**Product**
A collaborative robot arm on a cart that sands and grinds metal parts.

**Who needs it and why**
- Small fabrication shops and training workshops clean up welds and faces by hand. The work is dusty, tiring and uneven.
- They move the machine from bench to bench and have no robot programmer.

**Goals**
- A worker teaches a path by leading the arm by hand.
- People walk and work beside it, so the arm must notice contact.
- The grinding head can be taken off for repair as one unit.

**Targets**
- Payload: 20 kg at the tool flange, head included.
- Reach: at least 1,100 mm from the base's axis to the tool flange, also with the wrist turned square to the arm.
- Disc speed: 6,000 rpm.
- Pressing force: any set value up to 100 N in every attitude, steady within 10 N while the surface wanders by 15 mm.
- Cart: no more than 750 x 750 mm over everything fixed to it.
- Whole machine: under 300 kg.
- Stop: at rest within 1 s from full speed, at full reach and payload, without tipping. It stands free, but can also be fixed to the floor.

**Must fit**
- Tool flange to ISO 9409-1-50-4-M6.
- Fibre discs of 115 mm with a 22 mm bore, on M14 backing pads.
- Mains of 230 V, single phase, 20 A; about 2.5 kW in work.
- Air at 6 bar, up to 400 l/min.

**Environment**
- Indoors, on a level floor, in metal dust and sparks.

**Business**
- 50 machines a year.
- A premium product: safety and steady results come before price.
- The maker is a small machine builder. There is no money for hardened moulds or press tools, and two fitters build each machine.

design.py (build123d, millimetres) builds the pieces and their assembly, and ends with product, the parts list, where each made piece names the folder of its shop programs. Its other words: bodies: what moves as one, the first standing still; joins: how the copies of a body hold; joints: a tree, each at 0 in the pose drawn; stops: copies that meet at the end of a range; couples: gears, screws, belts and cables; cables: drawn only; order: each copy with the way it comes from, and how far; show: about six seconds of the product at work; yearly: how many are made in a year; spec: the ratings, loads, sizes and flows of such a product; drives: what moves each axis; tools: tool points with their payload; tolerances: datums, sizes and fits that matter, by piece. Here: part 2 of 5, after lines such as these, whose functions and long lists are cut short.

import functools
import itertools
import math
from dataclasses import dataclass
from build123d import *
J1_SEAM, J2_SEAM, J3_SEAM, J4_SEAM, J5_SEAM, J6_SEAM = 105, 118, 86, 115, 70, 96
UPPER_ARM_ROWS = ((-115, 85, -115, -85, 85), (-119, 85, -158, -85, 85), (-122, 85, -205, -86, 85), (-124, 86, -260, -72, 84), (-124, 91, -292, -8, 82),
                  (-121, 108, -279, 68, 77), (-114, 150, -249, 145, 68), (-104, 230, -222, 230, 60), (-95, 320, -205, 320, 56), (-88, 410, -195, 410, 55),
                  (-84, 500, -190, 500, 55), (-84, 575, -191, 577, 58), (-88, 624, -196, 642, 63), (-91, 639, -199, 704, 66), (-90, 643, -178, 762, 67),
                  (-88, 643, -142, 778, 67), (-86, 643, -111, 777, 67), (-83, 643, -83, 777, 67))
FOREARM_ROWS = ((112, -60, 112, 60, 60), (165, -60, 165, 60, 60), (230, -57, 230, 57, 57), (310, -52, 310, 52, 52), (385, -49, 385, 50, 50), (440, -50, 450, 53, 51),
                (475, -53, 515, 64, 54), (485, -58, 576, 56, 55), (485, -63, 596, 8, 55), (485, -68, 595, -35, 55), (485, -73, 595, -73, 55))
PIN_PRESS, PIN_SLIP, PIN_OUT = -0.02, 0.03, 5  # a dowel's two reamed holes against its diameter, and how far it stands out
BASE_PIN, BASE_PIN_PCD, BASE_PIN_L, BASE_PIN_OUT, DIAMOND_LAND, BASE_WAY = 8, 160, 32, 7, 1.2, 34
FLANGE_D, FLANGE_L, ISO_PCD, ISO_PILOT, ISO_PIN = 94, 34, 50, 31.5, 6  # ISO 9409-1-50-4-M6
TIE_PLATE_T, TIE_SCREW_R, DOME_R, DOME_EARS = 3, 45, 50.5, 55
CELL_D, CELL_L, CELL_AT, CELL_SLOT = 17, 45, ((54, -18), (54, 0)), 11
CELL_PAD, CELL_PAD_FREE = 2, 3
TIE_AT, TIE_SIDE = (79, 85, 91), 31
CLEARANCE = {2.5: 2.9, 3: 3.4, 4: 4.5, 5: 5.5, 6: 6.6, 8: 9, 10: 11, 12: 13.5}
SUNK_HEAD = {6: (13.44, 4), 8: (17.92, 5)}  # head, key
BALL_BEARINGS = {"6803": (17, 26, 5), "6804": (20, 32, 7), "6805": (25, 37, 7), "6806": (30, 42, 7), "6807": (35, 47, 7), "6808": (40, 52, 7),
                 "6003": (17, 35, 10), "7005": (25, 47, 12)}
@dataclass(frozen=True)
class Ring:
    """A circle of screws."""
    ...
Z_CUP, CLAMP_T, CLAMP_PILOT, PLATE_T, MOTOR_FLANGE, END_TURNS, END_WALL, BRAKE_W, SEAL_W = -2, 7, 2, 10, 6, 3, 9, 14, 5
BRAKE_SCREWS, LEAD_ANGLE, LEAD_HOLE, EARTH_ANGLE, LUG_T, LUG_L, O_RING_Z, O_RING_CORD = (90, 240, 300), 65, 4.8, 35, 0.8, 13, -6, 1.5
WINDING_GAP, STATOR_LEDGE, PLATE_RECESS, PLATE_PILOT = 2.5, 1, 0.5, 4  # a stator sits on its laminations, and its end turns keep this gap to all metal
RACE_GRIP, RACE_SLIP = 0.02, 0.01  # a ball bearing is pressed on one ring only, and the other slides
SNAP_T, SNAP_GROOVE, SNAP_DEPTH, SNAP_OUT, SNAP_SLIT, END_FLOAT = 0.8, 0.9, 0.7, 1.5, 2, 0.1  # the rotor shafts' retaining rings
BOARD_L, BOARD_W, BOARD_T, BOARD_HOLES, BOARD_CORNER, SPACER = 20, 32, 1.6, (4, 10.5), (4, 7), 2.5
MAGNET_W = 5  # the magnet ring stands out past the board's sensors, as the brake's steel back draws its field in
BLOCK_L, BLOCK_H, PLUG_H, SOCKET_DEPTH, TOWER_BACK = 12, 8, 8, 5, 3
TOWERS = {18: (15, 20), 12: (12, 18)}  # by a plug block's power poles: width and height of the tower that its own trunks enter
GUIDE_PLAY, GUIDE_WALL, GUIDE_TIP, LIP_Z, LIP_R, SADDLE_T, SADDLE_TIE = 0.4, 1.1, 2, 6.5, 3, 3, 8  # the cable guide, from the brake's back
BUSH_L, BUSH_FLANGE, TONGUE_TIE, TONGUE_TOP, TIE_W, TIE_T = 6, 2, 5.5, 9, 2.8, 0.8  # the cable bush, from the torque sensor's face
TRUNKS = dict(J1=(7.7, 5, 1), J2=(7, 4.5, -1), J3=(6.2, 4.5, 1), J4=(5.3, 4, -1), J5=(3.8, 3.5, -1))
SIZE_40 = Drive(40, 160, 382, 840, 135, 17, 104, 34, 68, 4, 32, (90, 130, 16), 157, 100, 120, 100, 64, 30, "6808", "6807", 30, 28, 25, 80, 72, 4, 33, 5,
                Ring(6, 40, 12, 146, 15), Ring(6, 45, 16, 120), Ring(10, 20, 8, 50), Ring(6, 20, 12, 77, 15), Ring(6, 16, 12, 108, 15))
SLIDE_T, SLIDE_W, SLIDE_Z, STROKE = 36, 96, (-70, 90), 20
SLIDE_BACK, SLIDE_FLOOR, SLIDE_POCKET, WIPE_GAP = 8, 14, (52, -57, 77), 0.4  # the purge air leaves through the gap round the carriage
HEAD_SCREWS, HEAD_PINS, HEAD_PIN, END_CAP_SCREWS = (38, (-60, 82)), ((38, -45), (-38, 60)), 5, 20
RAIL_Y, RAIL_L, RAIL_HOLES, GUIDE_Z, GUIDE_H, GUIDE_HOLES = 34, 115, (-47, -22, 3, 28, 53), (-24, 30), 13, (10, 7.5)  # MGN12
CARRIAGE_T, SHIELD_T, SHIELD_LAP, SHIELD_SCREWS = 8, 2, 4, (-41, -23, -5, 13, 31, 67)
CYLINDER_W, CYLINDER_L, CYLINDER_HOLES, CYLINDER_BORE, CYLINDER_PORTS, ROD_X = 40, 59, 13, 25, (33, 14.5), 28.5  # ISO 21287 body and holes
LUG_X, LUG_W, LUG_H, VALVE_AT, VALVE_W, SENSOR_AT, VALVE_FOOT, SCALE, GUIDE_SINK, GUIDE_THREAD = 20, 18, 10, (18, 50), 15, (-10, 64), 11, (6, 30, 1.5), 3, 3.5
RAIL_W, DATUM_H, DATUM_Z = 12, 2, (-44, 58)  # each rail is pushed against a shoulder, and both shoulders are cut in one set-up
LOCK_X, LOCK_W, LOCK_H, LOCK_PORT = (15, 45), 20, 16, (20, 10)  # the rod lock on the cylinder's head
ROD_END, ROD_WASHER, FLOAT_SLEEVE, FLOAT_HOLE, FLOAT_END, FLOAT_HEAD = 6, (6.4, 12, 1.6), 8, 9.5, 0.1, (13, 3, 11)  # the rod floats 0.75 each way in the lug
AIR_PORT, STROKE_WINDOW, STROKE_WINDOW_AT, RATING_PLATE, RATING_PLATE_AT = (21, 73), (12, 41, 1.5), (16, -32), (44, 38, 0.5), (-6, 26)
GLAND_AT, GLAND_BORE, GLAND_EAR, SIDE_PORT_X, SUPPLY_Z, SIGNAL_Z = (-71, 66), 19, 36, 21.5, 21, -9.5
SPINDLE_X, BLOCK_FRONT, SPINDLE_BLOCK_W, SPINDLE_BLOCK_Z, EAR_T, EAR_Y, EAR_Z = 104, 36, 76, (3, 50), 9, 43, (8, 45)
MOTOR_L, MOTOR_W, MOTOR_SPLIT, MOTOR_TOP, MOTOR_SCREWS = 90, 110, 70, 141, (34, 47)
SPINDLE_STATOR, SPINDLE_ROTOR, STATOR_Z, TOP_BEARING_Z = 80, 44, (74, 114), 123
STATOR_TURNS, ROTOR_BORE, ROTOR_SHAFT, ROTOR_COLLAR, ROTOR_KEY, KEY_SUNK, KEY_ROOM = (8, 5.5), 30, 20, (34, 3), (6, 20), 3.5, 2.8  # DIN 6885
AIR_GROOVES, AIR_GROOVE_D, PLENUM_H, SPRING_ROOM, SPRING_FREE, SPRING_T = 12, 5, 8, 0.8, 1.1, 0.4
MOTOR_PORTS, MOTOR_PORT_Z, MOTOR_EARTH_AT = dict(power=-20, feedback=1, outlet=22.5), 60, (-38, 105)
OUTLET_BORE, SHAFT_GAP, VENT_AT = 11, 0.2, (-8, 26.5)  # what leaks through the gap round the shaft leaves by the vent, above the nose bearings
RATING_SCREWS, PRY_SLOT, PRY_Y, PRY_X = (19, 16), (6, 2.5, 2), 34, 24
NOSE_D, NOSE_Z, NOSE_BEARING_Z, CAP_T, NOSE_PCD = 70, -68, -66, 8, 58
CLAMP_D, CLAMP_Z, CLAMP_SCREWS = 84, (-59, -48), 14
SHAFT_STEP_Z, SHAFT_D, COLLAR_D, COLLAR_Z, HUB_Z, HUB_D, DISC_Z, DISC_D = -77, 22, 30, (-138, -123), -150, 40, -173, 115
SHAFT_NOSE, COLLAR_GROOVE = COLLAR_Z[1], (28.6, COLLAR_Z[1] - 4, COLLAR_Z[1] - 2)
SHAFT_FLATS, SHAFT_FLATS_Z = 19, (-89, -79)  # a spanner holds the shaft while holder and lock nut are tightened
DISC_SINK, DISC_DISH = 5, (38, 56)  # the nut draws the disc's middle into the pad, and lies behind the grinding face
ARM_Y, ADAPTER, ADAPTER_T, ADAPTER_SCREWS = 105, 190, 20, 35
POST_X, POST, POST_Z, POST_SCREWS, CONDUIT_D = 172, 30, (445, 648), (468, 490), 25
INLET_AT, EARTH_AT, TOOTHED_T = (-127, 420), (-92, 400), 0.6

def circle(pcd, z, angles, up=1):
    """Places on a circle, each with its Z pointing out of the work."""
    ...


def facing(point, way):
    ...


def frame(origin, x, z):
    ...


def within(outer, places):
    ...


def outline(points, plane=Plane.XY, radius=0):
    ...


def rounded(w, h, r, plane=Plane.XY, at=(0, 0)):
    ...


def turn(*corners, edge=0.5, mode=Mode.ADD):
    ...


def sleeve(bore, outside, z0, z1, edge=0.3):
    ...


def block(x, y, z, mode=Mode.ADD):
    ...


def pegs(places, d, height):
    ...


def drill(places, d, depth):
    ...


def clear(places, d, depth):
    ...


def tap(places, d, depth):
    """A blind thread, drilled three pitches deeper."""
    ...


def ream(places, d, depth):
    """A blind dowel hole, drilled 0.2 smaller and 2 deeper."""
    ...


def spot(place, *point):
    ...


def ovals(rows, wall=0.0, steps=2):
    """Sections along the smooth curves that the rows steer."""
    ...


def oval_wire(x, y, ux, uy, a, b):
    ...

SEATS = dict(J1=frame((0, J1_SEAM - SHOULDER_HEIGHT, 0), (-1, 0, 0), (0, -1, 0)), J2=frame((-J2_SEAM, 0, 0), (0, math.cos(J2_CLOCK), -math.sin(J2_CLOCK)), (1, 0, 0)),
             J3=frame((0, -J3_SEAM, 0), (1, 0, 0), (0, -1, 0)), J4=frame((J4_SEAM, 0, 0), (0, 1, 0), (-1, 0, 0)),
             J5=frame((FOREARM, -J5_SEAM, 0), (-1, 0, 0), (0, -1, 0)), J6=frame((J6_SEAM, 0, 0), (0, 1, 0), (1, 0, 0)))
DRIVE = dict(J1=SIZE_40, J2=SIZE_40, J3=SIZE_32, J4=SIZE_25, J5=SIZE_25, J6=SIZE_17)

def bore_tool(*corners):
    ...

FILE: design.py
def make_wave_generator(j):
    """A solid cam, ordered with a bore and a flat for the rotor shaft's nose."""
    z, bore, hub, top = j.z_spline + 1, j.front_bore + 0.01, j.front_bore + 10, j.z_spline + j.spline_w + 1
    with BuildPart() as part:
        turn((bore, z), (j.cup_d - 1.8, z), (j.cup_d - 1.8, top), (hub, top), (hub, j.z_wave), (bore, j.z_wave), edge=0.3)
        half = math.sqrt((bore / 2) ** 2 - j.nose_flat ** 2)
        block((j.nose_flat + 0.02, bore / 2 + 1), (-half, half), (z, j.z_wave))
    return part.part


def make_snap_ring(d):
    """A flat snap ring for a shaft of that diameter."""
    with BuildPart() as part:
        sleeve(d - 2 * SNAP_DEPTH, d + 2 * SNAP_OUT, 0, SNAP_T, 0)
        block((-d, 0), (-SNAP_SLIT / 2, SNAP_SLIT / 2), (0, SNAP_T), Mode.SUBTRACT)
    return part.part


def make_bearing_plate(j):
    bore, outside, width = BALL_BEARINGS[j.front]
    z, seat, pilot, recess = j.z_spline, j.z_spline - 1 - width, j.stator_d + PLATE_PILOT, j.z_plate + PLATE_RECESS
    with BuildPart() as part:
        turn((j.spline_d, z), (j.spline_d, j.z_plate), (pilot, j.z_plate), (pilot, j.z_plate - 2), (pilot - 3, j.z_plate - 2), (pilot - 3, recess), (outside - 4, recess), (outside - 4, seat),
             (outside + RACE_SLIP, seat), (outside + RACE_SLIP, z - 2.5), (j.gear_bore, z - 2.5), (j.gear_bore, z), edge=0.4)
        clear(j.spline.at(z), j.spline.d, PLATE_T)
    return part.part


TIE_ANGLES = (75, 165, 255, 345)


def make_motor_housing(j):
    bore, outside, width = BALL_BEARINGS[j.rear]
    shell, pilot, seat, room = j.shell_d, j.stator_d + PLATE_PILOT + 0.05, j.stator_d + 0.05, j.stator_d - 2 * STATOR_LEDGE
    with BuildPart() as part:
        turn((pilot, j.z_plate), (j.spline_d, j.z_plate), (j.spline_d, j.z_plate - MOTOR_FLANGE), (shell, j.z_plate - MOTOR_FLANGE), (shell, j.z_brake), (outside - RACE_GRIP, j.z_brake),
             (outside - RACE_GRIP, j.z_brake + width), (outside - 3, j.z_brake + width), (outside - 3, j.z_wall), (room, j.z_wall), (room, j.z_ledge, 0.2), (seat, j.z_ledge),
             (seat, j.z_plate - 2.2), (pilot, j.z_plate - 2.2))
        clear(j.spline.at(j.z_plate), j.spline.d, MOTOR_FLANGE)
        drill(circle(j.brake_pcd, j.z_wall, BRAKE_SCREWS), 3, END_WALL)
        drill(circle(j.brake_pcd, j.z_wall, [LEAD_ANGLE]), LEAD_HOLE, END_WALL)
        with Locations(j.earth_seat()):
            Box(40, END_WALL, 5, align=(Align.CENTER, Align.CENTER, Align.MIN), mode=Mode.SUBTRACT)
        tap([j.earth_seat()], j.earth[0], j.earth[1] - 0.5)
        if j is SIZE_40:
            drill(circle(2 * TIE_SCREW_R, j.z_wall, TIE_ANGLES), 3, END_WALL)
    return part.part


def make_earth_lug(d):
    """A crimped ring terminal; its barrel points along X."""
    with BuildPart() as part:
        sleeve(d + 0.3, 2 * d, 0, LUG_T, 0)
        block((d - 0.6, LUG_L - 5), (-1.5, 1.5), (0, LUG_T))
        pegs([frame((LUG_L - 6, 0, 1.4), (0, 1, 0), (1, 0, 0))], 3.2, 6)
    return part.part


def make_stator(j):
    """The laminations, with the potted end turns set back from their rim."""
    low, high, bore, turns = j.z_ledge, j.z_ledge + j.stack, j.rotor_d + 1, j.stator_d - 2 * (STATOR_LEDGE + WINDING_GAP)
    with BuildPart() as part:
        sleeve(bore, j.stator_d, low, high, 0.2)
        sleeve(bore + 1, turns, low - END_TURNS, high + END_TURNS, 0.5)
    return part.part


def make_rotor(j):
    with BuildPart() as part:
        sleeve(j.rotor_seat + 0.05, j.rotor_d, j.z_ledge, j.z_ledge + j.stack)
    return part.part


def snap_grooves(j):
    """Shaft diameter and lower flank of the groove before the wave generator and of that behind the rear bearing."""
    return (j.front_bore, j.z_wave), (j.rear_bore, j.z_brake - END_FLOAT - SNAP_GROOVE)


def make_rotor_shaft(j):
    """Its collar bears on the front bearing and a retaining ring on the rear one, so it is held both ways."""
    z, front, rear = j.z_spline, j.front_bore, j.rear_bore
    rotor, bearing = j.z_stator - END_TURNS, j.z_brake + BALL_BEARINGS[j.rear][2] + 0.5
    with BuildPart() as part:
        turn((j.shaft_bore, j.z_nose), (front - RACE_SLIP, j.z_nose), (front - RACE_SLIP, z + 1), (front + 3, z + 1), (front + 3, z - 1), (front + 0.01, z - 1), (front + 0.01, rotor),
             (j.rotor_seat, rotor), (j.rotor_seat, bearing), (rear - RACE_SLIP, bearing), (rear - RACE_SLIP, j.z_brake - 1.7), (j.tail_d, j.z_brake - 2), (j.tail_d, j.z_end), (j.shaft_bore, j.z_end), edge=0.3)
        for d, low in snap_grooves(j):
            turn((d - 2 * SNAP_DEPTH, low), (d + 1, low), (d + 1, low + SNAP_GROOVE), (d - 2 * SNAP_DEPTH, low + SNAP_GROOVE), edge=0, mode=Mode.SUBTRACT)
        block((j.nose_flat, front), (-front, front), (z + 1, j.z_nose), Mode.SUBTRACT)  # drives the wave generator
        block((j.tail_flat, rear), (-rear, rear), (j.z_end, j.z_brake - 2), Mode.SUBTRACT)  # drives the brake disc
    return part.part


def make_ball_ring(name, outer):
    """The row of balls is drawn as a ridge on the inner ring, which runs in the outer ring's raceway"""
    bore, outside, width = BALL_BEARINGS[name]
    part_d, middle, play = bore + 0.32 * (outside - bore), width / 2, 0.1 if outer else 0
    race = [(part_d + play, middle - 2), (part_d + play + 3, middle - 1), (part_d + play + 3, middle + 1), (part_d + play, middle + 2)]
    back = outside if outer else bore
    with BuildPart() as part:
        turn((back, 0, 0.3), (part_d + play, 0, 0.3), *race, (part_d + play, width, 0.3), (back, width, 0.3), edge=0)
    return part.part


def board_holes(j, z):
    return [Pos(-j.board_r - BOARD_HOLES[0], side * BOARD_HOLES[1], z) * Rot(180, 0, 0) for side in (-1, 1)]


def ear_y(poles):
    """A plug block's two screws stand beside its tower."""
    return TOWERS[poles][0] / 2 + 3


def block_holes(j, z):
    return [Pos(j.block_r, side * ear_y(j.poles), z) * Rot(180, 0, 0) for side in (-1, 1)]


def make_brake(j):
    z, bore, room = j.z_brake, j.rear_bore + 5.5, j.brake_pcd - 5
    with BuildPart() as part:
        turn((bore, z), (j.brake_d, z), (j.brake_d, j.z_back), (bore, j.z_back), (bore, z - 4.4), (room, z - 4.4), (room, z - 2), (bore, z - 2), edge=0.3)
        clear(circle(j.brake_pcd, z, BRAKE_SCREWS), 3, BRAKE_W)
        drill(circle(j.brake_pcd, z, [LEAD_ANGLE]), LEAD_HOLE, BRAKE_W)
        drill(board_holes(j, j.z_back) + block_holes(j, j.z_back), 2.5, 7)
    return part.part


def make_brake_disc(j):
    z, hub = j.z_brake, j.rear_bore + 2.5
    with BuildPart() as part:
        turn((j.tail_d + 0.05, z - 2.2), (j.brake_pcd - 6, z - 2.2), (j.brake_pcd - 6, z - 4.2), (hub, z - 4.2), (hub, j.z_back - 1), (j.tail_d + 0.05, j.z_back - 1), edge=0.2)
        block((j.tail_flat + 0.03, j.tail_d / 2 + 0.1), (-4.7, 4.7), (j.z_back - 0.5, z - 2.5))
    return part.part


def make_encoder_ring(j):
    with BuildPart() as part:
        sleeve(j.tail_d + 0.05, j.rear_bore + 8, j.z_back - 1 - MAGNET_W, j.z_back - 1)
    return part.part


def make_encoder_board():
    """The edge at x = 0 faces the magnet ring; the far corners are cut off to clear the J5 cover."""
    half = [(0, BOARD_W / 2), (BOARD_L - BOARD_CORNER[0], BOARD_W / 2), (BOARD_L, BOARD_W / 2 - BOARD_CORNER[1])]
    with BuildPart() as part:
        extrude(outline([(x, -y) for x, y in half] + half[::-1], radius=2), BOARD_T)
        drill([Pos(BOARD_HOLES[0], side * BOARD_HOLES[1], BOARD_T) for side in (-1, 1)], 2.7, BOARD_T)
    return part.part


def make_spacer(bore, outside, length):
    with BuildPart() as part:
        sleeve(bore, outside, 0, length, 0)
    return part.part


# Plug block and cable guide stand on the brake's back, with Z away from it and X from the axis toward the block.
def plug_size(kind, poles):
    """Length and width; the power poles stand in three rows."""
    return (10, poles + 1) if kind == "power" else (7, 11)


def plug_y(kind, poles):
    return (ear_y(poles) + 3.5 + plug_size(kind, poles)[1] / 2) * (-1 if kind == "power" else 1)


def block_end(kind, poles):
    return plug_y(kind, poles) + math.copysign(plug_size(kind, poles)[1] / 2 + 1, plug_y(kind, poles))


def plug_section(kind, poles, z=0.0):
    """One corner is cut off as a key."""
    x, y = (size / 2 for size in plug_size(kind, poles))
    return outline([(-x, -y), (x, -y), (x, y - 2), (x - 2, y), (-x, y)], Plane.XY.offset(z))


def make_plug_block(poles):
    """The joint's own two trunks are potted into the tower. The block taps its motor, brake and board off them, and passes the rest on to the sockets at its ends."""
    (wide, high), near, far = TOWERS[poles], block_end("power", poles), block_end("signal", poles)
    with BuildPart() as part:
        extrude(rounded(BLOCK_L, far - near, 1.5, at=(0, (near + far) / 2)), BLOCK_H)
        extrude(rounded(BLOCK_L - TOWER_BACK, wide, 0.5, at=(TOWER_BACK / 2, 0)), high)
        clear([Pos(0, side * ear_y(poles), BLOCK_H) for side in (-1, 1)], 2.5, BLOCK_H)
        for kind in ("power", "signal"):
            extrude(plug_section(kind, poles, BLOCK_H).moved(Pos(0, plug_y(kind, poles))), SOCKET_DEPTH, dir=(0, 0, -1), mode=Mode.SUBTRACT)
    return part.part


def make_plug(kind, poles=None):
    """Its trunk leaves at the side. The latch is left out"""
    length, width = plug_size(kind, poles)
    with BuildPart() as part:
        extrude(plug_section(kind, poles), SOCKET_DEPTH, dir=(0, 0, -1))
        extrude(rounded(length + 1, width + 1, 1), PLUG_H)
    return part.part


def bundle_w(j):
    """The narrowest pair of trunks that a cartridge of this size carries."""
    return min((power + signal for joint, (power, signal, _) in TRUNKS.items() if DRIVE[joint] is j), default=6)


def bell(bore, outside, z0, z1, radius):
    """The section of a mouth that opens toward z1 with a round lip."""
    with BuildSketch(Plane.XZ) as section:
        Polygon((bore / 2, z0), (outside / 2, z0), (outside / 2, z1), (bore / 2, z1), align=None)
        fillet(section.vertices().group_by(Axis.Y)[-1].sort_by(Axis.X)[0], radius)
    return section.sketch


SADDLE_Z, GAUGE_EYE_Z = BLOCK_H + SADDLE_T, LIP_Z + LIP_R + 1.2


def make_cable_guide(j):
    """Its nose stands still in the turning tube, so the trunks bend over a lip that doesn't move, and are tied to the saddle. The gauges' leads are bonded in the eye."""
    bore, nose, top, face = j.guide_bore, j.guide_bore + 2 * GUIDE_WALL, LIP_Z + LIP_R, j.block_r - BLOCK_L / 2
    lip, ear = bore / 2 + LIP_R, ear_y(j.poles)
    with BuildPart() as part:
        turn((bore + 0.6, GUIDE_TIP), (nose, GUIDE_TIP), (nose, LIP_Z), (bore, LIP_Z), (bore, GUIDE_TIP + 1), edge=0)
        revolve(bell(bore, 2 * lip + 3, LIP_Z - 0.01, top, LIP_R), Axis.Z)
        with BuildSketch(Plane.XZ):
            Polygon((lip - 1, LIP_Z), (lip + 1, LIP_Z), (face - 4.5, BLOCK_H), (face, BLOCK_H), (face, SADDLE_Z), (face - 4.5, SADDLE_Z), (lip, top), (lip - 1, top - 1), align=None)
        extrude(amount=bundle_w(j) / 2, both=True)
        extrude(rounded(BLOCK_L - 2.5, 2 * ear + 5.4, 2, Plane.XY.offset(BLOCK_H), (j.block_r - 1.75, 0)), SADDLE_T)
        block((face + TOWER_BACK - 0.3, face + BLOCK_L), (-ear + 2.7, ear - 2.7), (BLOCK_H, SADDLE_Z), Mode.SUBTRACT)
        clear([Pos(j.block_r, side * ear, SADDLE_Z) for side in (-1, 1)], 2.5, SADDLE_T)
        block((-lip - 2.5, -lip - 0.5), (-2.4, 2.4), (LIP_Z, GAUGE_EYE_Z + 2.4))
        drill([facing((-lip, 0, GAUGE_EYE_Z), (1, 0, 0))], 2.4, 3)
    return part.part


def make_cable_bush(j):
    """Lines the tube's front mouth; the trunks are tied to its tongue. Z is 0 on the torque sensor's face."""
    bore, half, x = j.tube_bore - 1.5, bundle_w(j) / 2, j.tongue_x
    with BuildPart() as part:
        turn((bore + 1.5, -BUSH_L + 0.2), (j.tube_d + 0.8, -BUSH_L + 0.2), (j.tube_d + 0.8, 0), (bore, 0), (bore, -BUSH_L + 2), edge=0.3)
        revolve(bell(bore, j.tube_d + 5, -0.5, BUSH_FLANGE, BUSH_FLANGE), Axis.Z)
        turn((j.tube_d + 0.8, -1), (j.tube_d + 6, -1), (j.tube_d + 6, 0), (j.tube_d + 0.8, 0), edge=0, mode=Mode.SUBTRACT)
        with BuildSketch(Plane.XZ):
            Polygon((x, -2), (bore / 2 + 0.5, 2 - BUSH_L), (bore / 2 + 0.5, BUSH_FLANGE), (x + SADDLE_T, BUSH_FLANGE), (x + SADDLE_T, TONGUE_TOP - 1.6), (x + SADDLE_T + 1, TONGUE_TOP - 1.6),
                    (x + SADDLE_T + 1, TONGUE_TOP), (x + 1, TONGUE_TOP), (x, TONGUE_TOP - 1), align=None)
        extrude(amount=half, both=True)
    return part.part


def make_cable_tie(power, signal):
    """Drawn tight round a bar under z = 0 and the two trunks on it; the thicker lies toward +Y."""
    half, slope = (power + signal) / 2, math.atan((power - signal) / (power + signal))
    tops = ((half, power / 2 * (1 + math.tan(math.pi / 4 + slope))), (-half, signal / 2 * (1 + math.tan(math.pi / 4 - slope))))
    with BuildPart() as part:
        with BuildSketch(Plane.YZ) as inside:
            Polygon((-half, -SADDLE_T), (half, -SADDLE_T), *tops, align=None)
            for (y, z), d in zip(tops, (power, signal)):
                fillet(inside.vertices().sort_by_distance((y, z, 0))[0], d / 2)
            tight = inside.sketch_local
            offset(amount=TIE_T)
            add(tight, mode=Mode.SUBTRACT)
        extrude(amount=TIE_W / 2, both=True)
        block((-2, 2), (signal / 2 - 2, signal / 2 + 2), (power + TIE_T / 2, power + 3))
    return part.part


# ================================================================ the foot of the upper arm; X runs up the arm, Z out toward the cover
FOOT = frame((-J2_SEAM + SIZE_40.z_brake, 0, 0), (0, 1, 0), (-1, 0, 0))
TIE_HOLES = [Pos(spot(FOOT.inverse() * SEATS["J2"] * p, 0, 0, 0)[:2]) for p in circle(2 * TIE_SCREW_R, 0, TIE_ANGLES)]
EARTH_RISER = (LUG_L + 6, 0, TOOTHED_T + 1.4)  # where a motor's earth lead turns toward the plug block, from its screw
DOME_HOLES = circle(2 * DOME_EARS, 0, (105, 180, 255))
CELL_MIDDLE = (CELL_AT[0][0] + CELL_L / 2, (CELL_AT[0][1] + CELL_AT[1][1]) / 2)
CELL_CLAMP_HALF, CELL_CLAMP_T, CELL_CLAMP_FOOT = 19, 1, 10
CELL_AXIS = math.sqrt(CELL_D ** 2 - CELL_SLOT ** 2) / 2  # each cell lies in a slot of the plate
CELL_CLAMP_ROOF = CELL_AXIS + CELL_D / 2 + CELL_PAD
CELL_CLAMP_HOLES = [Pos(CELL_MIDDLE[0] - 4, CELL_MIDDLE[1] + side * (CELL_CLAMP_HALF + 7)) for side in (-1, 1)]


def make_tie_plate():
    with BuildPart() as part:
        with BuildSketch():
            Circle(DOME_EARS + 4)
            Polygon((30, 45), (30, -44), (80, -42), (103, -28), (103, 28), (97, 43), align=None)
            Circle(SIZE_40.brake_d / 2 + 1, mode=Mode.SUBTRACT)
        extrude(amount=TIE_PLATE_T)
        clear(within(Pos(0, 0, TIE_PLATE_T), TIE_HOLES), 3, TIE_PLATE_T)
        drill(within(Pos(0, 0, TIE_PLATE_T), DOME_HOLES + CELL_CLAMP_HOLES), 3, TIE_PLATE_T)
        drill([Pos(*spot(FOOT.inverse() * SEATS["J2"] * SIZE_40.earth_seat(), *EARTH_RISER)[:2], TIE_PLATE_T)], 4.5, TIE_PLATE_T)
        with Locations(*[(x, TIE_SIDE + side * (sum(TRUNKS["J3"][:2]) / 2 + 1.4)) for x in TIE_AT for side in (-1, 1)]):
            Box(4, 3, 3 * TIE_PLATE_T, mode=Mode.SUBTRACT)
        with Locations(*[(x + CELL_L / 2, y) for x, y in CELL_AT]):
            Box(CELL_L + 1.6, CELL_SLOT, 3 * TIE_PLATE_T, mode=Mode.SUBTRACT)
    return part.part


def make_inner_cover():
    """The black dome over the J2 encoder, open toward the arm for the harness."""
    r, top = DOME_R, 43
    with BuildPart() as part:
        turn((2 * r - 3, 0), (2 * r, 0), (2 * r, 18), (2 * r - 19, 32), (40, top), (0, top), (0, top - 1.5), (39, top - 1.5), (2 * r - 21, 30.8), (2 * r - 3, 17.5), edge=0)
        pegs(DOME_HOLES, 10, 3)
        clear(within(Pos(0, 0, 3), DOME_HOLES), 3, 3)
        block((14, 60), (-26, 50), (0, 36), Mode.SUBTRACT)
    return part.part


def make_cell():
    with BuildPart() as part:
        turn((0, 0), (CELL_D, 0), (CELL_D, CELL_L), (0, CELL_L), edge=0.4)
    return part.part


def bent(points, radius, thickness, plane):
    """The section of a strip whose middle follows the points, with bends of that inside radius."""
    with BuildSketch(plane) as section:
        with BuildLine():
            FilletPolyline(*points, radius=radius + thickness / 2)
        trace(line_width=thickness)
    return section.sketch


def make_cell_pad():
    """Drawn at its free thickness."""
    with BuildPart() as part:
        block((-8, 8), (-15, 15), (CELL_CLAMP_ROOF - CELL_PAD_FREE, CELL_CLAMP_ROOF))
    return part.part


def make_cell_clamp():
    half, t, top = CELL_CLAMP_HALF + CELL_CLAMP_T / 2, CELL_CLAMP_T, CELL_CLAMP_ROOF + CELL_CLAMP_T / 2
    reach = half + CELL_CLAMP_FOOT + 1
    with BuildPart() as part:
        extrude(bent([(-reach, t / 2), (-half, t / 2), (-half, top), (half, top), (half, t / 2), (reach, t / 2)], t, t, Plane.YZ), 9, both=True)
        clear([Pos(0, side * (CELL_CLAMP_HALF + 7), t) for side in (-1, 1)], 3, t)
    return part.part


# ================================================================ head: slide in the flange's frame, spindle about its own axis
def from_front(x, places):
    return [frame((x, y, z), (0, 1, 0), (1, 0, 0)) for y, z in places]


def from_back(x, places):
    return [frame((x, y, z), (0, 1, 0), (-1, 0, 0)) for y, z in places]


def both_sides(y, heights):
    return [(side * y, z) for side in (-1, 1) for z in heights]


def on_side(side, y, places):
    """Z points out of the side, and X up the spindle."""
    return [frame((x, side * y, z), (0, 0, 1), (0, side, 0)) for x, z in places]


CARRIAGE_X = SLIDE_T + GUIDE_H
CARRIAGE_FACE, CARRIAGE_W, END_WALL_X = CARRIAGE_X + CARRIAGE_T, SLIDE_W + 2 * WIPE_GAP, CARRIAGE_X - WIPE_GAP
CYLINDER_Z = (SLIDE_POCKET[1], SLIDE_POCKET[1] + CYLINDER_L)
ROD_SHOULDER = CYLINDER_Z[1] + LOCK_H + STROKE / 2 + 1
LUG_Z = (ROD_SHOULDER + ROD_WASHER[2], ROD_SHOULDER + ROD_WASHER[2] + LUG_H)
ROD_TOP = LUG_Z[1] + FLOAT_END + FLOAT_HEAD[1]
FLANGE_SCREWS = both_sides(ISO_PCD / 2 * math.sqrt(0.5), (-ISO_PCD / 2 * math.sqrt(0.5), ISO_PCD / 2 * math.sqrt(0.5)))
RAIL_SCREWS = both_sides(RAIL_Y, RAIL_HOLES)

GUIDE_SCREWS = [(y + sy * GUIDE_HOLES[0], z + sz * GUIDE_HOLES[1]) for y, z in both_sides(RAIL_Y, GUIDE_Z) for sy in (-1, 1) for sz in (-1, 1)]
LUG_SCREWS = both_sides(LUG_W / 4, [sum(LUG_Z) / 2])
END_CAP_FIXINGS = both_sides(END_CAP_SCREWS, [(SLIDE_POCKET[2] + SLIDE_Z[1]) / 2])
VALVE_SCREWS = [(VALVE_AT[0], VALVE_AT[1] + s * 17) for s in (-1, 1)]
SENSOR_SCREWS = [(SENSOR_AT[0] + s * 9, SENSOR_AT[1]) for s in (-1, 1)]
CLAMP_FIXINGS = both_sides(CLAMP_SCREWS, [sum(CLAMP_Z) / 2])
NOSE_SCREWS, BASE_SCREWS = (45, 135, 225, 315), (0, 90, 180, 270)
SHIELD_X = CARRIAGE_X + CARRIAGE_T / 2
AIR_PORT_AT = on_side(1, SLIDE_W / 2, [AIR_PORT])[0] * Rot(Z=180)
SUPPLY_PORT, SIGNAL_PORT = on_side(-1, SLIDE_W / 2, [(SIDE_PORT_X, SUPPLY_Z), (SIDE_PORT_X, SIGNAL_Z)])
SIDE_WALL = (SLIDE_W - SLIDE_POCKET[0]) / 2
LOCK_PORT_AT = on_side(1, LOCK_W / 2, [LOCK_PORT])[0]
WINDOW_FLOOR = SLIDE_W / 2 - STROKE_WINDOW[2]
WINDOW_SCREWS = [(STROKE_WINDOW_AT[0], STROKE_WINDOW_AT[1] + s * (STROKE_WINDOW[1] / 2 - 4)) for s in (-1, 1)]
HOSE_PORTS = [Pos(CYLINDER_PORTS[0], side * CYLINDER_PORTS[1], CYLINDER_Z[1]) for side in (-1, 1)]


def shield_holes(side, out=0):
    return on_side(side, CARRIAGE_W / 2 + out, [(SHIELD_X, z) for z in SHIELD_SCREWS])


def cylinder_holes(z):
    return [Pos(ROD_X + sx * CYLINDER_HOLES, sy * CYLINDER_HOLES, z) * Rot(180, 0, 0) for sx in (-1, 1) for sy in (-1, 1)]


def slide_outline(x, width=SLIDE_W):
    return rounded(width, SLIDE_Z[1] - SLIDE_Z[0], 2, Plane.YZ.offset(x), (0, sum(SLIDE_Z) / 2))


def make_flange_adapter():
    """Stays on the robot with the conduit; the head comes off it by four screws that lie outside the flange."""
    y, z = GLAND_AT
    with BuildPart() as part:
        with BuildSketch(Plane.YZ) as plan:
            with Locations((0, sum(SLIDE_Z) / 2)):
                RectangleRounded(SLIDE_W, SLIDE_Z[1] - SLIDE_Z[0], 2)
            with Locations((y / 2, z)):
                SlotCenterToCenter(-y, GLAND_EAR)
            fillet(plan.vertices().filter_by(lambda v: abs(v.X + SLIDE_W / 2) < 0.01 and abs(v.Y - z) < GLAND_EAR / 2 + 1), 3.5)
        extrude(amount=SLIDE_BACK)
        pegs(from_back(0, [(0, 0)]), ISO_PILOT - 0.04, 3)  # ISO 9409-1-50-4-M6
        with Locations(*from_front(SLIDE_BACK, FLANGE_SCREWS)):
            CounterSinkHole(CLEARANCE[6] / 2, SUNK_HEAD[6][0] / 2, counter_sink_angle=90)
        drill(from_front(SLIDE_BACK, [(0, ISO_PCD / 2)]), ISO_PIN + PIN_PRESS, SLIDE_BACK)
        clear(from_front(SLIDE_BACK, both_sides(*HEAD_SCREWS)), 6, SLIDE_BACK)
        drill(from_front(SLIDE_BACK, HEAD_PINS), HEAD_PIN + PIN_SLIP, SLIDE_BACK)
        drill(from_front(SLIDE_BACK, [GLAND_AT]), 25, SLIDE_BACK)
    return part.part


def make_slide_body():
    """Its lower end wall carries the cylinder, and closes the gap behind the carriage."""
    (width, low, high), window = SLIDE_POCKET, CYLINDER_Z[1] + 6
    with BuildPart() as part:
        extrude(slide_outline(SLIDE_BACK), END_WALL_X - SLIDE_BACK)
        block((SLIDE_T, END_WALL_X), (-SLIDE_W, SLIDE_W), (low, SLIDE_Z[1]), Mode.SUBTRACT)
        for side in (-1, 1):
            block((SLIDE_T, SLIDE_T + DATUM_H), (side * (RAIL_Y + RAIL_W / 2), side * SLIDE_W / 2), DATUM_Z)
        extrude(rounded(width, high - low, 5.5, Plane.YZ.offset(SLIDE_T), (0, (low + high) / 2)), SLIDE_FLOOR - SLIDE_T, mode=Mode.SUBTRACT)
        extrude(rounded(width, window - low, 5.5, Plane.YZ.offset(SLIDE_FLOOR), (0, (low + window) / 2)), -SLIDE_FLOOR, mode=Mode.SUBTRACT)
        extrude(rounded(*STROKE_WINDOW[:2], 3.5, Plane.XZ.offset(-SLIDE_W / 2), STROKE_WINDOW_AT), STROKE_WINDOW[2], mode=Mode.SUBTRACT)
        tap(on_side(1, WINDOW_FLOOR, WINDOW_SCREWS), 2.5, 4.5)
        tap(from_back(SLIDE_BACK, both_sides(*HEAD_SCREWS)), 6, 14)
        ream(from_back(SLIDE_BACK, HEAD_PINS), HEAD_PIN + PIN_PRESS, PIN_OUT)
        tap(from_front(SLIDE_T, RAIL_SCREWS), 3, 8)
        tap(from_front(SLIDE_T, END_CAP_FIXINGS), 4, 10)
        drill(from_front(SLIDE_FLOOR, VALVE_SCREWS + SENSOR_SCREWS), 3, SLIDE_FLOOR)
        clear(cylinder_holes(SLIDE_Z[0]), 5, low - SLIDE_Z[0])
        drill(cylinder_holes(SLIDE_Z[0]), 9.5, 5.5)
        drill([AIR_PORT_AT], 6, SIDE_WALL + 5)
        drill([SUPPLY_PORT], 10, SIDE_WALL)
        tap([SIGNAL_PORT], 16, 9)
        drill([SIGNAL_PORT], 11, SIDE_WALL)
    return part.part


def make_stroke_plate():
    with BuildPart() as part:
        extrude(rounded(STROKE_WINDOW[0] - 1, STROKE_WINDOW[1] - 1, 3, Plane.XZ.offset(-WINDOW_FLOOR), STROKE_WINDOW_AT), -1)
        clear(on_side(1, WINDOW_FLOOR + 1, WINDOW_SCREWS), 2.5, 1)
    return part.part


def make_slide_end_cap():
    """Closes the upper end once the guide blocks are on their rails."""
    with BuildPart() as part:
        extrude(slide_outline(SLIDE_T), END_WALL_X - SLIDE_T)
        split(bisect_by=Plane.XY.offset(SLIDE_POCKET[2]))
        clear(from_front(END_WALL_X, END_CAP_FIXINGS), 4, GUIDE_H)
        drill(from_front(END_WALL_X, END_CAP_FIXINGS), 8, 4.5)
    return part.part


def make_pin(d, length):
    with BuildPart() as part:
        turn((0, 0), (d, 0), (d, length), (0, length), edge=0.6)
    return part.part


def make_diamond_pin():
    """Both ends bear on two narrow lands only, so it clocks base and plate, and forgives the holes' distance along X"""
    r, land = BASE_PIN / 2, DIAMOND_LAND / 2
    with BuildPart() as part:
        add(make_pin(BASE_PIN, BASE_PIN_L))
        for low, high in ((0, BASE_PIN_L - BASE_PIN_OUT - ADAPTER_T), (BASE_PIN_L - BASE_PIN_OUT, BASE_PIN_L)):
            with BuildSketch(Plane.XY.offset(low)):
                Polygon((land, -r), (BASE_PIN, -r), (BASE_PIN, r), (land, r), (r - land, 0), align=None)
                mirror(about=Plane.YZ)
            extrude(amount=high - low, mode=Mode.SUBTRACT)
    return part.part


def make_rail():
    middle = sum(RAIL_HOLES) / len(RAIL_HOLES)
    with BuildPart() as part:
        block((0, 8), (-RAIL_W / 2, RAIL_W / 2), (middle - RAIL_L / 2, middle + RAIL_L / 2))  # MGN12
        for side in (-1, 1):
            block((4.5, 6.5), (side * 5, side * 6), (-200, 200), Mode.SUBTRACT)
        clear(from_front(8, [(0, z) for z in RAIL_HOLES]), 3, 8)
        drill(from_front(8, [(0, z) for z in RAIL_HOLES]), 6, 4.5)
    return part.part


GUIDE_TAPS = from_front(GUIDE_H, both_sides(GUIDE_HOLES[0], (-GUIDE_HOLES[1], GUIDE_HOLES[1])))


def make_guide_block():
    with BuildPart() as part:
        block((3, GUIDE_H), (-13.5, 13.5), (-17.3, 17.3))  # MGN12C
        block((0, 8.03), (-6.03, 6.03), (-20, 20), Mode.SUBTRACT)
        for side in (-1, 1):
            block((4.53, 6.47), (side * 5.03, side * 6.5), (-17.3, 17.3))
        drill(GUIDE_TAPS, 3, GUIDE_THREAD)
    return part.part


def scale_section(play):
    return rounded(SCALE[0] + 2 * play, SCALE[1] + 2 * play, 2 + play, Plane.YZ.offset(CARRIAGE_X), SENSOR_AT)


def make_carriage():
    """It covers both end walls over the whole stroke."""
    with BuildPart() as part:
        extrude(slide_outline(CARRIAGE_X, CARRIAGE_W), CARRIAGE_T)
        extrude(scale_section(0.5), SCALE[2], mode=Mode.SUBTRACT)
        clear(from_front(CARRIAGE_FACE, GUIDE_SCREWS), 3, CARRIAGE_T)
        drill(from_front(CARRIAGE_FACE, GUIDE_SCREWS), 6, GUIDE_SINK)
        clear(from_front(CARRIAGE_FACE, LUG_SCREWS + CLAMP_FIXINGS), 4, CARRIAGE_T)
        drill(from_front(CARRIAGE_FACE, LUG_SCREWS) + from_back(CARRIAGE_X, CLAMP_FIXINGS), 8, 4.5)
        drill(from_front(CARRIAGE_FACE, both_sides(EAR_Y, EAR_Z)), 5, CARRIAGE_T)
        tap(shield_holes(1) + shield_holes(-1), 3, 7)
    return part.part


def make_shield():
    """Laps the body's side over the whole length."""
    back = SLIDE_T - SHIELD_LAP
    with BuildPart() as part:
        extrude(rounded(CARRIAGE_FACE - back, SLIDE_Z[1] - SLIDE_Z[0], 2, at=((CARRIAGE_FACE + back) / 2, sum(SLIDE_Z) / 2)), SHIELD_T)
        clear([Pos(SHIELD_X, z, SHIELD_T) for z in SHIELD_SCREWS], 3, SHIELD_T)
    return part.part


ROD_FRAME, PISTON_Z = Pos(ROD_X, 0, 0), (CYLINDER_Z[1] - 34, CYLINDER_Z[1] - 20)


def make_slide_lug():
    """It passes between the cylinder's two hoses. The rod only pushes and pulls it: the rails alone guide the carriage."""
    with BuildPart() as part:
        block((LUG_X, CARRIAGE_X), (-LUG_W / 2, LUG_W / 2), LUG_Z)
        drill([ROD_FRAME * Pos(0, 0, LUG_Z[1])], FLOAT_HOLE, LUG_H)
        tap(from_front(CARRIAGE_X, LUG_SCREWS), 4, 10)
    return part.part


def make_cylinder():
    with BuildPart() as part:
        extrude(rounded(CYLINDER_W, CYLINDER_W, 3, Plane.XY.offset(CYLINDER_Z[0]), (ROD_X, 0)), CYLINDER_L)
        drill([ROD_FRAME * Pos(0, 0, CYLINDER_Z[1])], 10.06, -PISTON_Z[1])
        drill([ROD_FRAME * Pos(0, 0, PISTON_Z[1] + STROKE / 2)], CYLINDER_BORE, PISTON_Z[1] - PISTON_Z[0] + STROKE)
        drill(cylinder_holes(CYLINDER_Z[0]), 5, 12)
        drill(HOSE_PORTS, 5, 5)
    return part.part


def make_cylinder_rod():
    (low, high), piston = PISTON_Z, CYLINDER_BORE - 0.06
    with BuildPart() as part:
        turn((0, low), (piston, low), (piston, high), (10, high), (10, ROD_SHOULDER), (ROD_END, ROD_SHOULDER), (ROD_END, LUG_Z[1]), (0, LUG_Z[1]))
    return part.part


def make_rod_lock():
    """Springs close its jaws on the rod; air at its port opens them."""
    with BuildPart() as part:
        extrude(rounded(LOCK_X[1] - LOCK_X[0], LOCK_W, 2, Plane.XY.offset(CYLINDER_Z[1]), (sum(LOCK_X) / 2, 0)), LOCK_H)
        drill([ROD_FRAME * Pos(0, 0, CYLINDER_Z[1] + LOCK_H)], 10.06, LOCK_H)
        drill([LOCK_PORT_AT], 5, 4.5)
    return part.part


def make_rod_nut():
    """Its sleeve is tightened onto the rod's washer, and is longer than the lug is thick."""
    (head, high, flats), seat = FLOAT_HEAD, LUG_Z[1] + FLOAT_END
    with BuildPart() as part:
        turn((ROD_END, LUG_Z[0], 0), (FLOAT_SLEEVE, LUG_Z[0], 0.2), (FLOAT_SLEEVE, seat), (head, seat), (head, ROD_TOP), (ROD_END, ROD_TOP, 0), edge=0.3)
        for side in (-1, 1):
            block((-head, head), (side * flats / 2, side * head), (seat + 1, ROD_TOP), Mode.SUBTRACT)
    return part.part


def make_hose_fitting():
    with BuildPart() as part:
        turn((2.4, -4), (5, -4), (5, 0), (8, 0), (8, 14), (4, 14), (4, 2), (2.4, 2), edge=0.3)
    return part.part


def make_valve():
    with BuildPart() as part:
        extrude(rounded(VALVE_W, 42, 1.5, Plane.YZ.offset(SLIDE_FLOOR), VALVE_AT), VALVE_FOOT)
        extrude(rounded(VALVE_W, 26, 3, Plane.YZ.offset(SLIDE_FLOOR), VALVE_AT), 23)
        clear(from_front(SLIDE_FLOOR + VALVE_FOOT, VALVE_SCREWS), 3, VALVE_FOOT)
    return part.part


def make_slide_sensor():
    with BuildPart() as part:
        extrude(rounded(26, 8, 1, Plane.YZ.offset(SLIDE_FLOOR), SENSOR_AT), VALVE_FOOT)
        extrude(rounded(10, 8, 1, Plane.YZ.offset(SLIDE_FLOOR), SENSOR_AT), CARRIAGE_X - SLIDE_FLOOR - 1)
        clear(from_front(SLIDE_FLOOR + VALVE_FOOT, SENSOR_SCREWS), 3, VALVE_FOOT)
    return part.part


def make_scale_strip():
    with BuildPart() as part:
        extrude(scale_section(0), SCALE[2])
    return part.part


def make_conduit_gland():
    with BuildPart() as part:
        turn((GLAND_BORE, -SLIDE_BACK), (25, -SLIDE_BACK), (25, 0), (31, 0), (31, 5), (33, 5), (33, 14), (CONDUIT_D + 0.2, 14), (CONDUIT_D + 0.2, 6), (GLAND_BORE, 3))
    return part.part


def make_elbow_fitting(thread, length, head, reach, outlet):
    """An air elbow, or a socket with its angled plug as one piece."""
    with BuildPart() as part:
        turn((0, -length), (thread, -length), (thread, 0), (thread + 4, 0), (thread + 4, 3), (head - 2, 3), (head - 2, 4.5), (head, 4.5), (head, reach + head / 2), (0, reach + head / 2))
        pegs([frame((0, 0, reach), (0, 1, 0), (1, 0, 0))], min(head - 2, 12), outlet)
    return part.part


def make_silencer():
    with BuildPart() as part:
        turn((OUTLET_BORE, -8), (16, -8), (16, 0), (19, 0), (19, 4), (17, 4), (14, 16), (0, 16), (0, 12), (OUTLET_BORE, 12))
    return part.part


BLOCK_BACK = CARRIAGE_FACE - SPINDLE_X
NOSE_PILOT, SHAFT_WAY = 48, 42
VENT_PORT = on_side(-1, SPINDLE_BLOCK_W / 2, [VENT_AT])[0]
RATING_FIXINGS = [(RATING_PLATE_AT[0] + y, RATING_PLATE_AT[1] + z) for y, z in both_sides(RATING_SCREWS[0], (-RATING_SCREWS[1], RATING_SCREWS[1]))]
NOSE_END = NOSE_Z + 0.2  # the cap bears on the outer rings, not on the nose


def make_spindle_block():
    low, high = SPINDLE_BLOCK_Z
    half, ear = SPINDLE_BLOCK_W / 2, SLIDE_W / 2
    with BuildPart() as part:
        with BuildSketch(Plane.XY.offset(low)) as plan:
            Polygon((BLOCK_BACK, -ear), (BLOCK_BACK + EAR_T, -ear), (BLOCK_BACK + EAR_T, -half), (BLOCK_FRONT, -half), (BLOCK_FRONT, half), (BLOCK_BACK + EAR_T, half),
                    (BLOCK_BACK + EAR_T, ear), (BLOCK_BACK, ear), align=None)
            fillet(plan.vertices().group_by(Axis.X)[-1], 2)
        extrude(amount=high - low)
        drill([Pos(0, 0, high)], NOSE_PILOT + 0.04, high - low)
        clear(circle(NOSE_PCD, high, NOSE_SCREWS), 4, high - low)
        drill(circle(NOSE_PCD, high, NOSE_SCREWS), 8, 17)
        tap(circle(NOSE_PCD, high, BASE_SCREWS), 4, 10)
        clear(from_front(BLOCK_BACK + EAR_T, both_sides(EAR_Y, EAR_Z)), 5, EAR_T)
        tap(from_front(BLOCK_FRONT, RATING_FIXINGS), 2.5, 5)
        tap([VENT_PORT], 16, 9)
        drill([VENT_PORT], OUTLET_BORE, 22)
    return part.part


def make_rating_plate():
    with BuildPart() as part:
        extrude(rounded(*RATING_PLATE[:2], 2, Plane.YZ.offset(BLOCK_FRONT), RATING_PLATE_AT), RATING_PLATE[2])
        clear(from_front(BLOCK_FRONT + RATING_PLATE[2], RATING_FIXINGS), 2.5, RATING_PLATE[2])
    return part.part


def make_spindle_nose():
    top, outside, width = SPINDLE_BLOCK_Z[0], *BALL_BEARINGS["7005"][1:]
    with BuildPart() as part:
        turn((outside, NOSE_END), (NOSE_D, NOSE_END), (NOSE_D, top), (NOSE_PILOT, top), (NOSE_PILOT, top + 4), (SHAFT_WAY, top + 4), (SHAFT_WAY, NOSE_BEARING_Z + 2 * width), (outside, NOSE_BEARING_Z + 2 * width))
        tap(circle(NOSE_PCD, top, NOSE_SCREWS), 4, 12)
        tap(circle(NOSE_PCD, NOSE_END, NOSE_SCREWS, -1), 4, 10)
    return part.part


def make_nose_cap():
    low = NOSE_Z - CAP_T
    with BuildPart() as part:
        turn((31.6, low), (NOSE_D, low, 1.5), (NOSE_D, NOSE_Z), (46.95, NOSE_Z), (46.95, NOSE_BEARING_Z), (41, NOSE_BEARING_Z), (41, NOSE_Z - 1), (31.6, NOSE_Z - 1))
        clear(circle(NOSE_PCD, low, NOSE_SCREWS, -1), 4, CAP_T)
        drill(circle(NOSE_PCD, low, NOSE_SCREWS, -1), 8, 4.5)
    return part.part


PINCH_X, PINCH_HALF, SLIT = CLAMP_D / 2 + 5.5, 11, 3


def make_spindle_clamp():
    with BuildPart() as part:
        with BuildSketch(Plane.XY.offset(CLAMP_Z[0])) as plan:
            Circle(CLAMP_D / 2)
            with Locations((BLOCK_BACK / 2, 0)):
                Rectangle(-BLOCK_BACK, SPINDLE_BLOCK_W)
            with Locations((PINCH_X - 5, 0)):
                Rectangle(20, 2 * PINCH_HALF)
            fillet(plan.vertices().filter_by(lambda v: abs(math.hypot(v.X, v.Y) - CLAMP_D / 2) < 0.01 and abs(v.Y) > 1), 3.5)
            Circle(NOSE_D / 2 + 0.02, mode=Mode.SUBTRACT)
        extrude(amount=CLAMP_Z[1] - CLAMP_Z[0])
        block((0, CLAMP_D), (-SLIT / 2, SLIT / 2), CLAMP_Z, Mode.SUBTRACT)
        pinch = facing((PINCH_X, PINCH_HALF, sum(CLAMP_Z) / 2), (0, 1, 0))
        drill([pinch], 4, 2 * PINCH_HALF)
        clear([pinch], 4, PINCH_HALF)
        tap(from_back(BLOCK_BACK, CLAMP_FIXINGS), 4, 9.5)
    return part.part


MOTOR_HOLES = [Pos(sx * MOTOR_SCREWS[0], sy * MOTOR_SCREWS[1]) * Rot(180, 0, 0) for sx in (-1, 1) for sy in (-1, 1)]
MOTOR_FLOOR = SPINDLE_BLOCK_Z[1] + 4
MOTOR_PORT = dict(zip(MOTOR_PORTS, on_side(-1, MOTOR_W / 2, [(x, MOTOR_PORT_Z) for x in MOTOR_PORTS.values()])))
COOLING_PORT, MOTOR_EARTH = on_side(-1, MOTOR_W / 2, [(0, STATOR_Z[1] + PLENUM_H / 2), MOTOR_EARTH_AT])
AIR_GROOVE_AT = Ring(AIR_GROOVE_D, 0, AIR_GROOVES, SPINDLE_STATOR, 180 / AIR_GROOVES).at(MOTOR_SPLIT, -1)
PRY_SLOTS = [Pos(MOTOR_L / 2, side * PRY_Y, SPINDLE_BLOCK_Z[1]) for side in (-1, 1)] + [Pos(PRY_X, MOTOR_W / 2, SPINDLE_BLOCK_Z[1]) * Rot(Z=90)]
BEARING_ROOF = TOP_BEARING_Z + BALL_BEARINGS["6003"][2] + SPRING_ROOM


def make_motor_base():
    low = SPINDLE_BLOCK_Z[1]
    with BuildPart() as part:
        extrude(rounded(MOTOR_L, MOTOR_W, 2, Plane.XY.offset(low)), MOTOR_SPLIT - low)
        turn((0, MOTOR_SPLIT), (SPINDLE_STATOR, MOTOR_SPLIT, 0), (SPINDLE_STATOR, MOTOR_SPLIT + 2), (0, MOTOR_SPLIT + 2))
        turn((0, low), (NOSE_PILOT, low, 0), (NOSE_PILOT, low - 2), (0, low - 2))
        drill([Pos(0, 0, MOTOR_SPLIT + 2)], SPINDLE_STATOR - 6, MOTOR_SPLIT + 2 - MOTOR_FLOOR)
        drill([Pos(0, 0, MOTOR_FLOOR)], SHAFT_D + 2 * SHAFT_GAP, 10)
        clear(circle(NOSE_PCD, MOTOR_FLOOR, BASE_SCREWS), 4, 6)
        clear(within(Pos(0, 0, low), MOTOR_HOLES), 4, MOTOR_SPLIT - low)
        drill(within(Pos(0, 0, low), MOTOR_HOLES), 8, 5)
        for name, port in MOTOR_PORT.items():
            tap([port], 16, 9)
            drill([port], *((OUTLET_BORE, 34) if name == "outlet" else (7, 30)))
        for at in PRY_SLOTS:
            extrude(rounded(2 * PRY_SLOT[2] + PRY_SLOT[0], PRY_SLOT[0], PRY_SLOT[0] / 2 - 0.01, Plane(at), (PRY_SLOT[0] / 2, 0)), PRY_SLOT[1], mode=Mode.SUBTRACT)
    return part.part


def make_spindle_motor_housing():
    """Cooling air enters over the stator, runs down the grooves round it, and leaves through the motor base. The top bearing slides in its seat."""
    plenum, mouth = STATOR_Z[1] + PLENUM_H, Pos(0, 0, MOTOR_SPLIT) * Rot(180, 0, 0)
    with BuildPart() as part:
        extrude(rounded(MOTOR_L, MOTOR_W, 2, Plane.XY.offset(MOTOR_SPLIT)), MOTOR_TOP - MOTOR_SPLIT)
        for d, z in ((SPINDLE_STATOR + 0.05, STATOR_Z[1]), (SPINDLE_STATOR - 2, plenum), (BALL_BEARINGS["6003"][1] + RACE_SLIP, BEARING_ROOF)):
            drill([mouth], d, z - MOTOR_SPLIT)
        drill(AIR_GROOVE_AT, AIR_GROOVE_D, plenum - MOTOR_SPLIT)
        tap(within(Pos(0, 0, MOTOR_SPLIT), MOTOR_HOLES), 4, 12)
        tap([COOLING_PORT], 10, 8)
        add(bore_tool((0.01, -21.65), (5.5, -20), (5.5, 0)).moved(COOLING_PORT), mode=Mode.SUBTRACT)
        tap([MOTOR_EARTH], 5, 10)
    return part.part


def make_preload_spring():
    """Drawn at its free height; its rim bears on the top bearing's outer ring."""
    z = BEARING_ROOF - SPRING_ROOM
    with BuildPart() as part:
        turn((34.6, z), (34.6, z + SPRING_T), (22.4, z + SPRING_FREE), (22.4, z + SPRING_FREE - SPRING_T), edge=0)
    return part.part


LOCK_NUT_Z = NOSE_BEARING_Z + 2 * BALL_BEARINGS["7005"][2]
SLEEVE_Z = (STATOR_Z[0] - ROTOR_COLLAR[1], STATOR_Z[1] + 0.5)
ROTOR_RELIEF = (18.4, SLEEVE_Z[1] - 2.5, SLEEVE_Z[1] - 0.5)
KEY_SEAT = frame((ROTOR_SHAFT / 2 - KEY_SUNK, 0, sum(STATOR_Z) / 2), (0, 0, 1), (1, 0, 0))


def key_outline(plane):
    with BuildSketch(plane) as sketch:
        SlotOverall(ROTOR_KEY[1], ROTOR_KEY[0])
    return sketch.sketch


def make_spindle_shaft():
    top, low, seat, (relief, below, above) = TOP_BEARING_Z + BALL_BEARINGS["6003"][2], SLEEVE_Z[0], ROTOR_SHAFT - 0.01, ROTOR_RELIEF
    with BuildPart() as part:
        turn((16, SHAFT_NOSE), (SHAFT_D, SHAFT_NOSE), (SHAFT_D, SHAFT_STEP_Z), (31, SHAFT_STEP_Z), (31, NOSE_BEARING_Z),
             (25.01, NOSE_BEARING_Z), (25.01, LOCK_NUT_Z - 1, 0.8), (22, LOCK_NUT_Z - 1), (22, LOCK_NUT_Z + 2), (24, LOCK_NUT_Z + 2, 0.9),
             (24, LOCK_NUT_Z + 11, 0), (22, LOCK_NUT_Z + 12), (22, low, 0.2), (seat, low), (seat, below), (relief, below), (relief, above), (ROTOR_SHAFT, above, 0.6),
             (ROTOR_SHAFT, TOP_BEARING_Z, 0.6), (17.01, TOP_BEARING_Z), (17.01, top), (0, top), (0, SHAFT_NOSE + 9), (16, SHAFT_NOSE + 9), edge=0.4)
        extrude(key_outline(Plane(KEY_SEAT)), KEY_SUNK, mode=Mode.SUBTRACT)
        tap([Pos(0, 0, SHAFT_NOSE + 9) * Rot(180, 0, 0)], 12, 18)
        for side in (-1, 1):
            block((side * SHAFT_FLATS / 2, side * SHAFT_D), (-SHAFT_D, SHAFT_D), SHAFT_FLATS_Z, Mode.SUBTRACT)
    return part.part


def make_lock_nut():
    with BuildPart() as part:
        turn((25.2, 0), (31, 0), (36, 2), (36, 10), (24, 10), (24, 2), (25.2, 2), edge=0.3)
        with PolarLocations(18, 4):
            Box(4, 5, 30, mode=Mode.SUBTRACT)
    return part.part


def make_spindle_stator():
    """The laminations, with the potted end turns set back from their rim."""
    (low, high), bore = STATOR_Z, SPINDLE_ROTOR + 1
    with BuildPart() as part:
        sleeve(bore, SPINDLE_STATOR, low, high)
        sleeve(bore + 3, SPINDLE_STATOR - 6 - 2 * WINDING_GAP, low - STATOR_TURNS[0], high + STATOR_TURNS[1], 0.5)
    return part.part


def make_spindle_rotor():
    with BuildPart() as part:
        sleeve(ROTOR_BORE, SPINDLE_ROTOR, *STATOR_Z)
    return part.part


def make_rotor_sleeve():
    """The magnet rotor is bonded on it. It slides off the shaft with the nut undone, and so frees the nose bearings."""
    (low, high), bore, seat, half = SLEEVE_Z, ROTOR_SHAFT + 0.01, ROTOR_BORE - 0.05, ROTOR_KEY[0] / 2
    with BuildPart() as part:
        turn((bore, low, 0.2), (ROTOR_COLLAR[0], low), (ROTOR_COLLAR[0], STATOR_Z[0]), (seat, STATOR_Z[0]), (seat, high), (bore, high), edge=0.4)
        block((0, ROTOR_SHAFT / 2 + KEY_ROOM), (-half, half), SLEEVE_Z, Mode.SUBTRACT)
    return part.part


def make_rotor_key():
    with BuildPart() as part:
        extrude(key_outline(Plane.XY), ROTOR_KEY[0])
    return part.part


def make_rotor_nut():
    with BuildPart() as part:
        turn((ROTOR_SHAFT, 0), (26, 0), (32, 1.5), (32, 6), (ROTOR_SHAFT, 6), edge=0.3)  # KM4
        with PolarLocations(16, 4):
            Box(4, 4, 30, mode=Mode.SUBTRACT)
    return part.part


PAD_STUD, HOLDER_STUD, NUT_L = 22, 24, 15


def make_tool_holder():
    (low, high), (floor, *flanks) = COLLAR_Z, COLLAR_GROOVE
    with BuildPart() as part:
        turn((0, SHAFT_NOSE + HOLDER_STUD), (12, SHAFT_NOSE + HOLDER_STUD, 1.2), (12, SHAFT_NOSE + 10.5, 0), (9.6, SHAFT_NOSE + 10.5), (9.6, SHAFT_NOSE + 7), (15.98, SHAFT_NOSE + 7), (15.98, SHAFT_NOSE),
             (COLLAR_D, high, 1), (COLLAR_D, flanks[1], 0), (floor, flanks[1]), (floor, flanks[0]), (COLLAR_D, flanks[0], 0), (COLLAR_D, low, 1.5),
             (18, low), (18, HUB_Z), (11.2, HUB_Z), (11.2, HUB_Z - 4), (14, HUB_Z - 4, 0),
             (14, HUB_Z - PAD_STUD, 1.4), (0, HUB_Z - PAD_STUD))  # M14 for the pad
        drill([facing((0, side * COLLAR_D / 2, (low + high) / 2), (0, side, 0)) for side in (-1, 1)], 5, 5)
    return part.part


def make_pad_hub():
    with BuildPart() as part:
        turn((18.1, HUB_Z + 2), (HUB_D - 4, HUB_Z + 2, 2), (HUB_D, HUB_Z - 9), (22, HUB_Z - 9), (22, HUB_Z - 6), (14.1, HUB_Z - 6), (14.1, HUB_Z), (18.1, HUB_Z), edge=0.3)
    return part.part


def dish(z):
    """The section of a face with a sunk middle, from the rim inward."""
    return [(DISC_DISH[1], z), (DISC_DISH[0], z + DISC_SINK), (22, z + DISC_SINK)]


def make_backing_pad():
    with BuildPart() as part:
        turn((22, HUB_Z - 9), (HUB_D + 8, HUB_Z - 9), (DISC_D - 1, DISC_Z + 4), (DISC_D - 1, DISC_Z + 1), *dish(DISC_Z + 1), edge=0)
    return part.part


def make_fibre_disc():
    with BuildPart() as part:
        turn((DISC_D, DISC_Z + 1), (DISC_D, DISC_Z), *dish(DISC_Z), *dish(DISC_Z + 1)[::-1], edge=0)
    return part.part


def make_disc_nut():
    face, seat = HUB_Z - PAD_STUD, DISC_Z + DISC_SINK
    with BuildPart() as part:
        turn((14, face + NUT_L), (21.8, face + NUT_L), (21.8, seat), (36, seat), (36, face, 1), (14, face), edge=0.2)
        drill(circle(28, face, (0, 180), -1), 4, 3)  # for the pin spanner
    return part.part


# ================================================================ conduit holders and straps
HOLDER_AXIS, HOLDER_FOOT, HOLDER_L, HOLDER_SHIFT = 38, 6, 22, -5


def make_conduit_holder():
    """Stands on z = 0; the conduit runs along X."""
    with BuildPart() as part:
        block((-18, 13), (-14, 14), (0, HOLDER_AXIS - CONDUIT_D / 2 - 3))
        with Locations(Pos(HOLDER_SHIFT, 0, HOLDER_AXIS) * Rot(0, 90, 0)):
            Cylinder(CONDUIT_D / 2 + 5.5, HOLDER_L)
            Cylinder(CONDUIT_D / 2 + 1.5, HOLDER_L, mode=Mode.SUBTRACT)
        clear([Pos(0, 0, HOLDER_FOOT)], 5, HOLDER_FOOT)
        drill([Pos(0, 0, 70)], 10, 70 - HOLDER_FOOT)
    return part.part


STRAPS = {"Upper arm": (UPPER_ARM_ROWS, 155, 3, 55, 0, 0), "Forearm": (FOREARM_ROWS, 93, 4, 80, 22, -38)}  # skin, section, width in sections; the holder's angle, stem and swivel


def strap_ovals(name, lift):
    rows, middle, half = STRAPS[name][:3]
    return ovals(rows, -lift, 20)[middle - half // 2:middle + half // 2 + 2]


def strap_holder_frame(name):
    x, y, ux, uy, a, b = strap_ovals(name, 2)[1]
    c, s = math.cos(math.radians(STRAPS[name][3])), math.sin(math.radians(STRAPS[name][3])) * (-1 if name == "Upper arm" else 1)
    out = Vector(-ux * c / a, -uy * c / a, s / b).normalized()
    return frame((x - ux * a * c, y - uy * a * c, b * s), out.cross(Vector(ux * s, uy * s, c)), out) * Rot(Z=STRAPS[name][5])


def band(name, lift):
    sections = strap_ovals(name, lift)
    return Solid.make_loft([oval_wire(*o) for o in sections])


def make_strap(name):
    with BuildPart() as part:
        add(band(name, 2))
        add(Solid.make_loft([oval_wire(*o) for o in ovals(STRAPS[name][0], -0.02, 20)[STRAPS[name][1] - 4:STRAPS[name][1] + 6]]), mode=Mode.SUBTRACT)
    return part.part
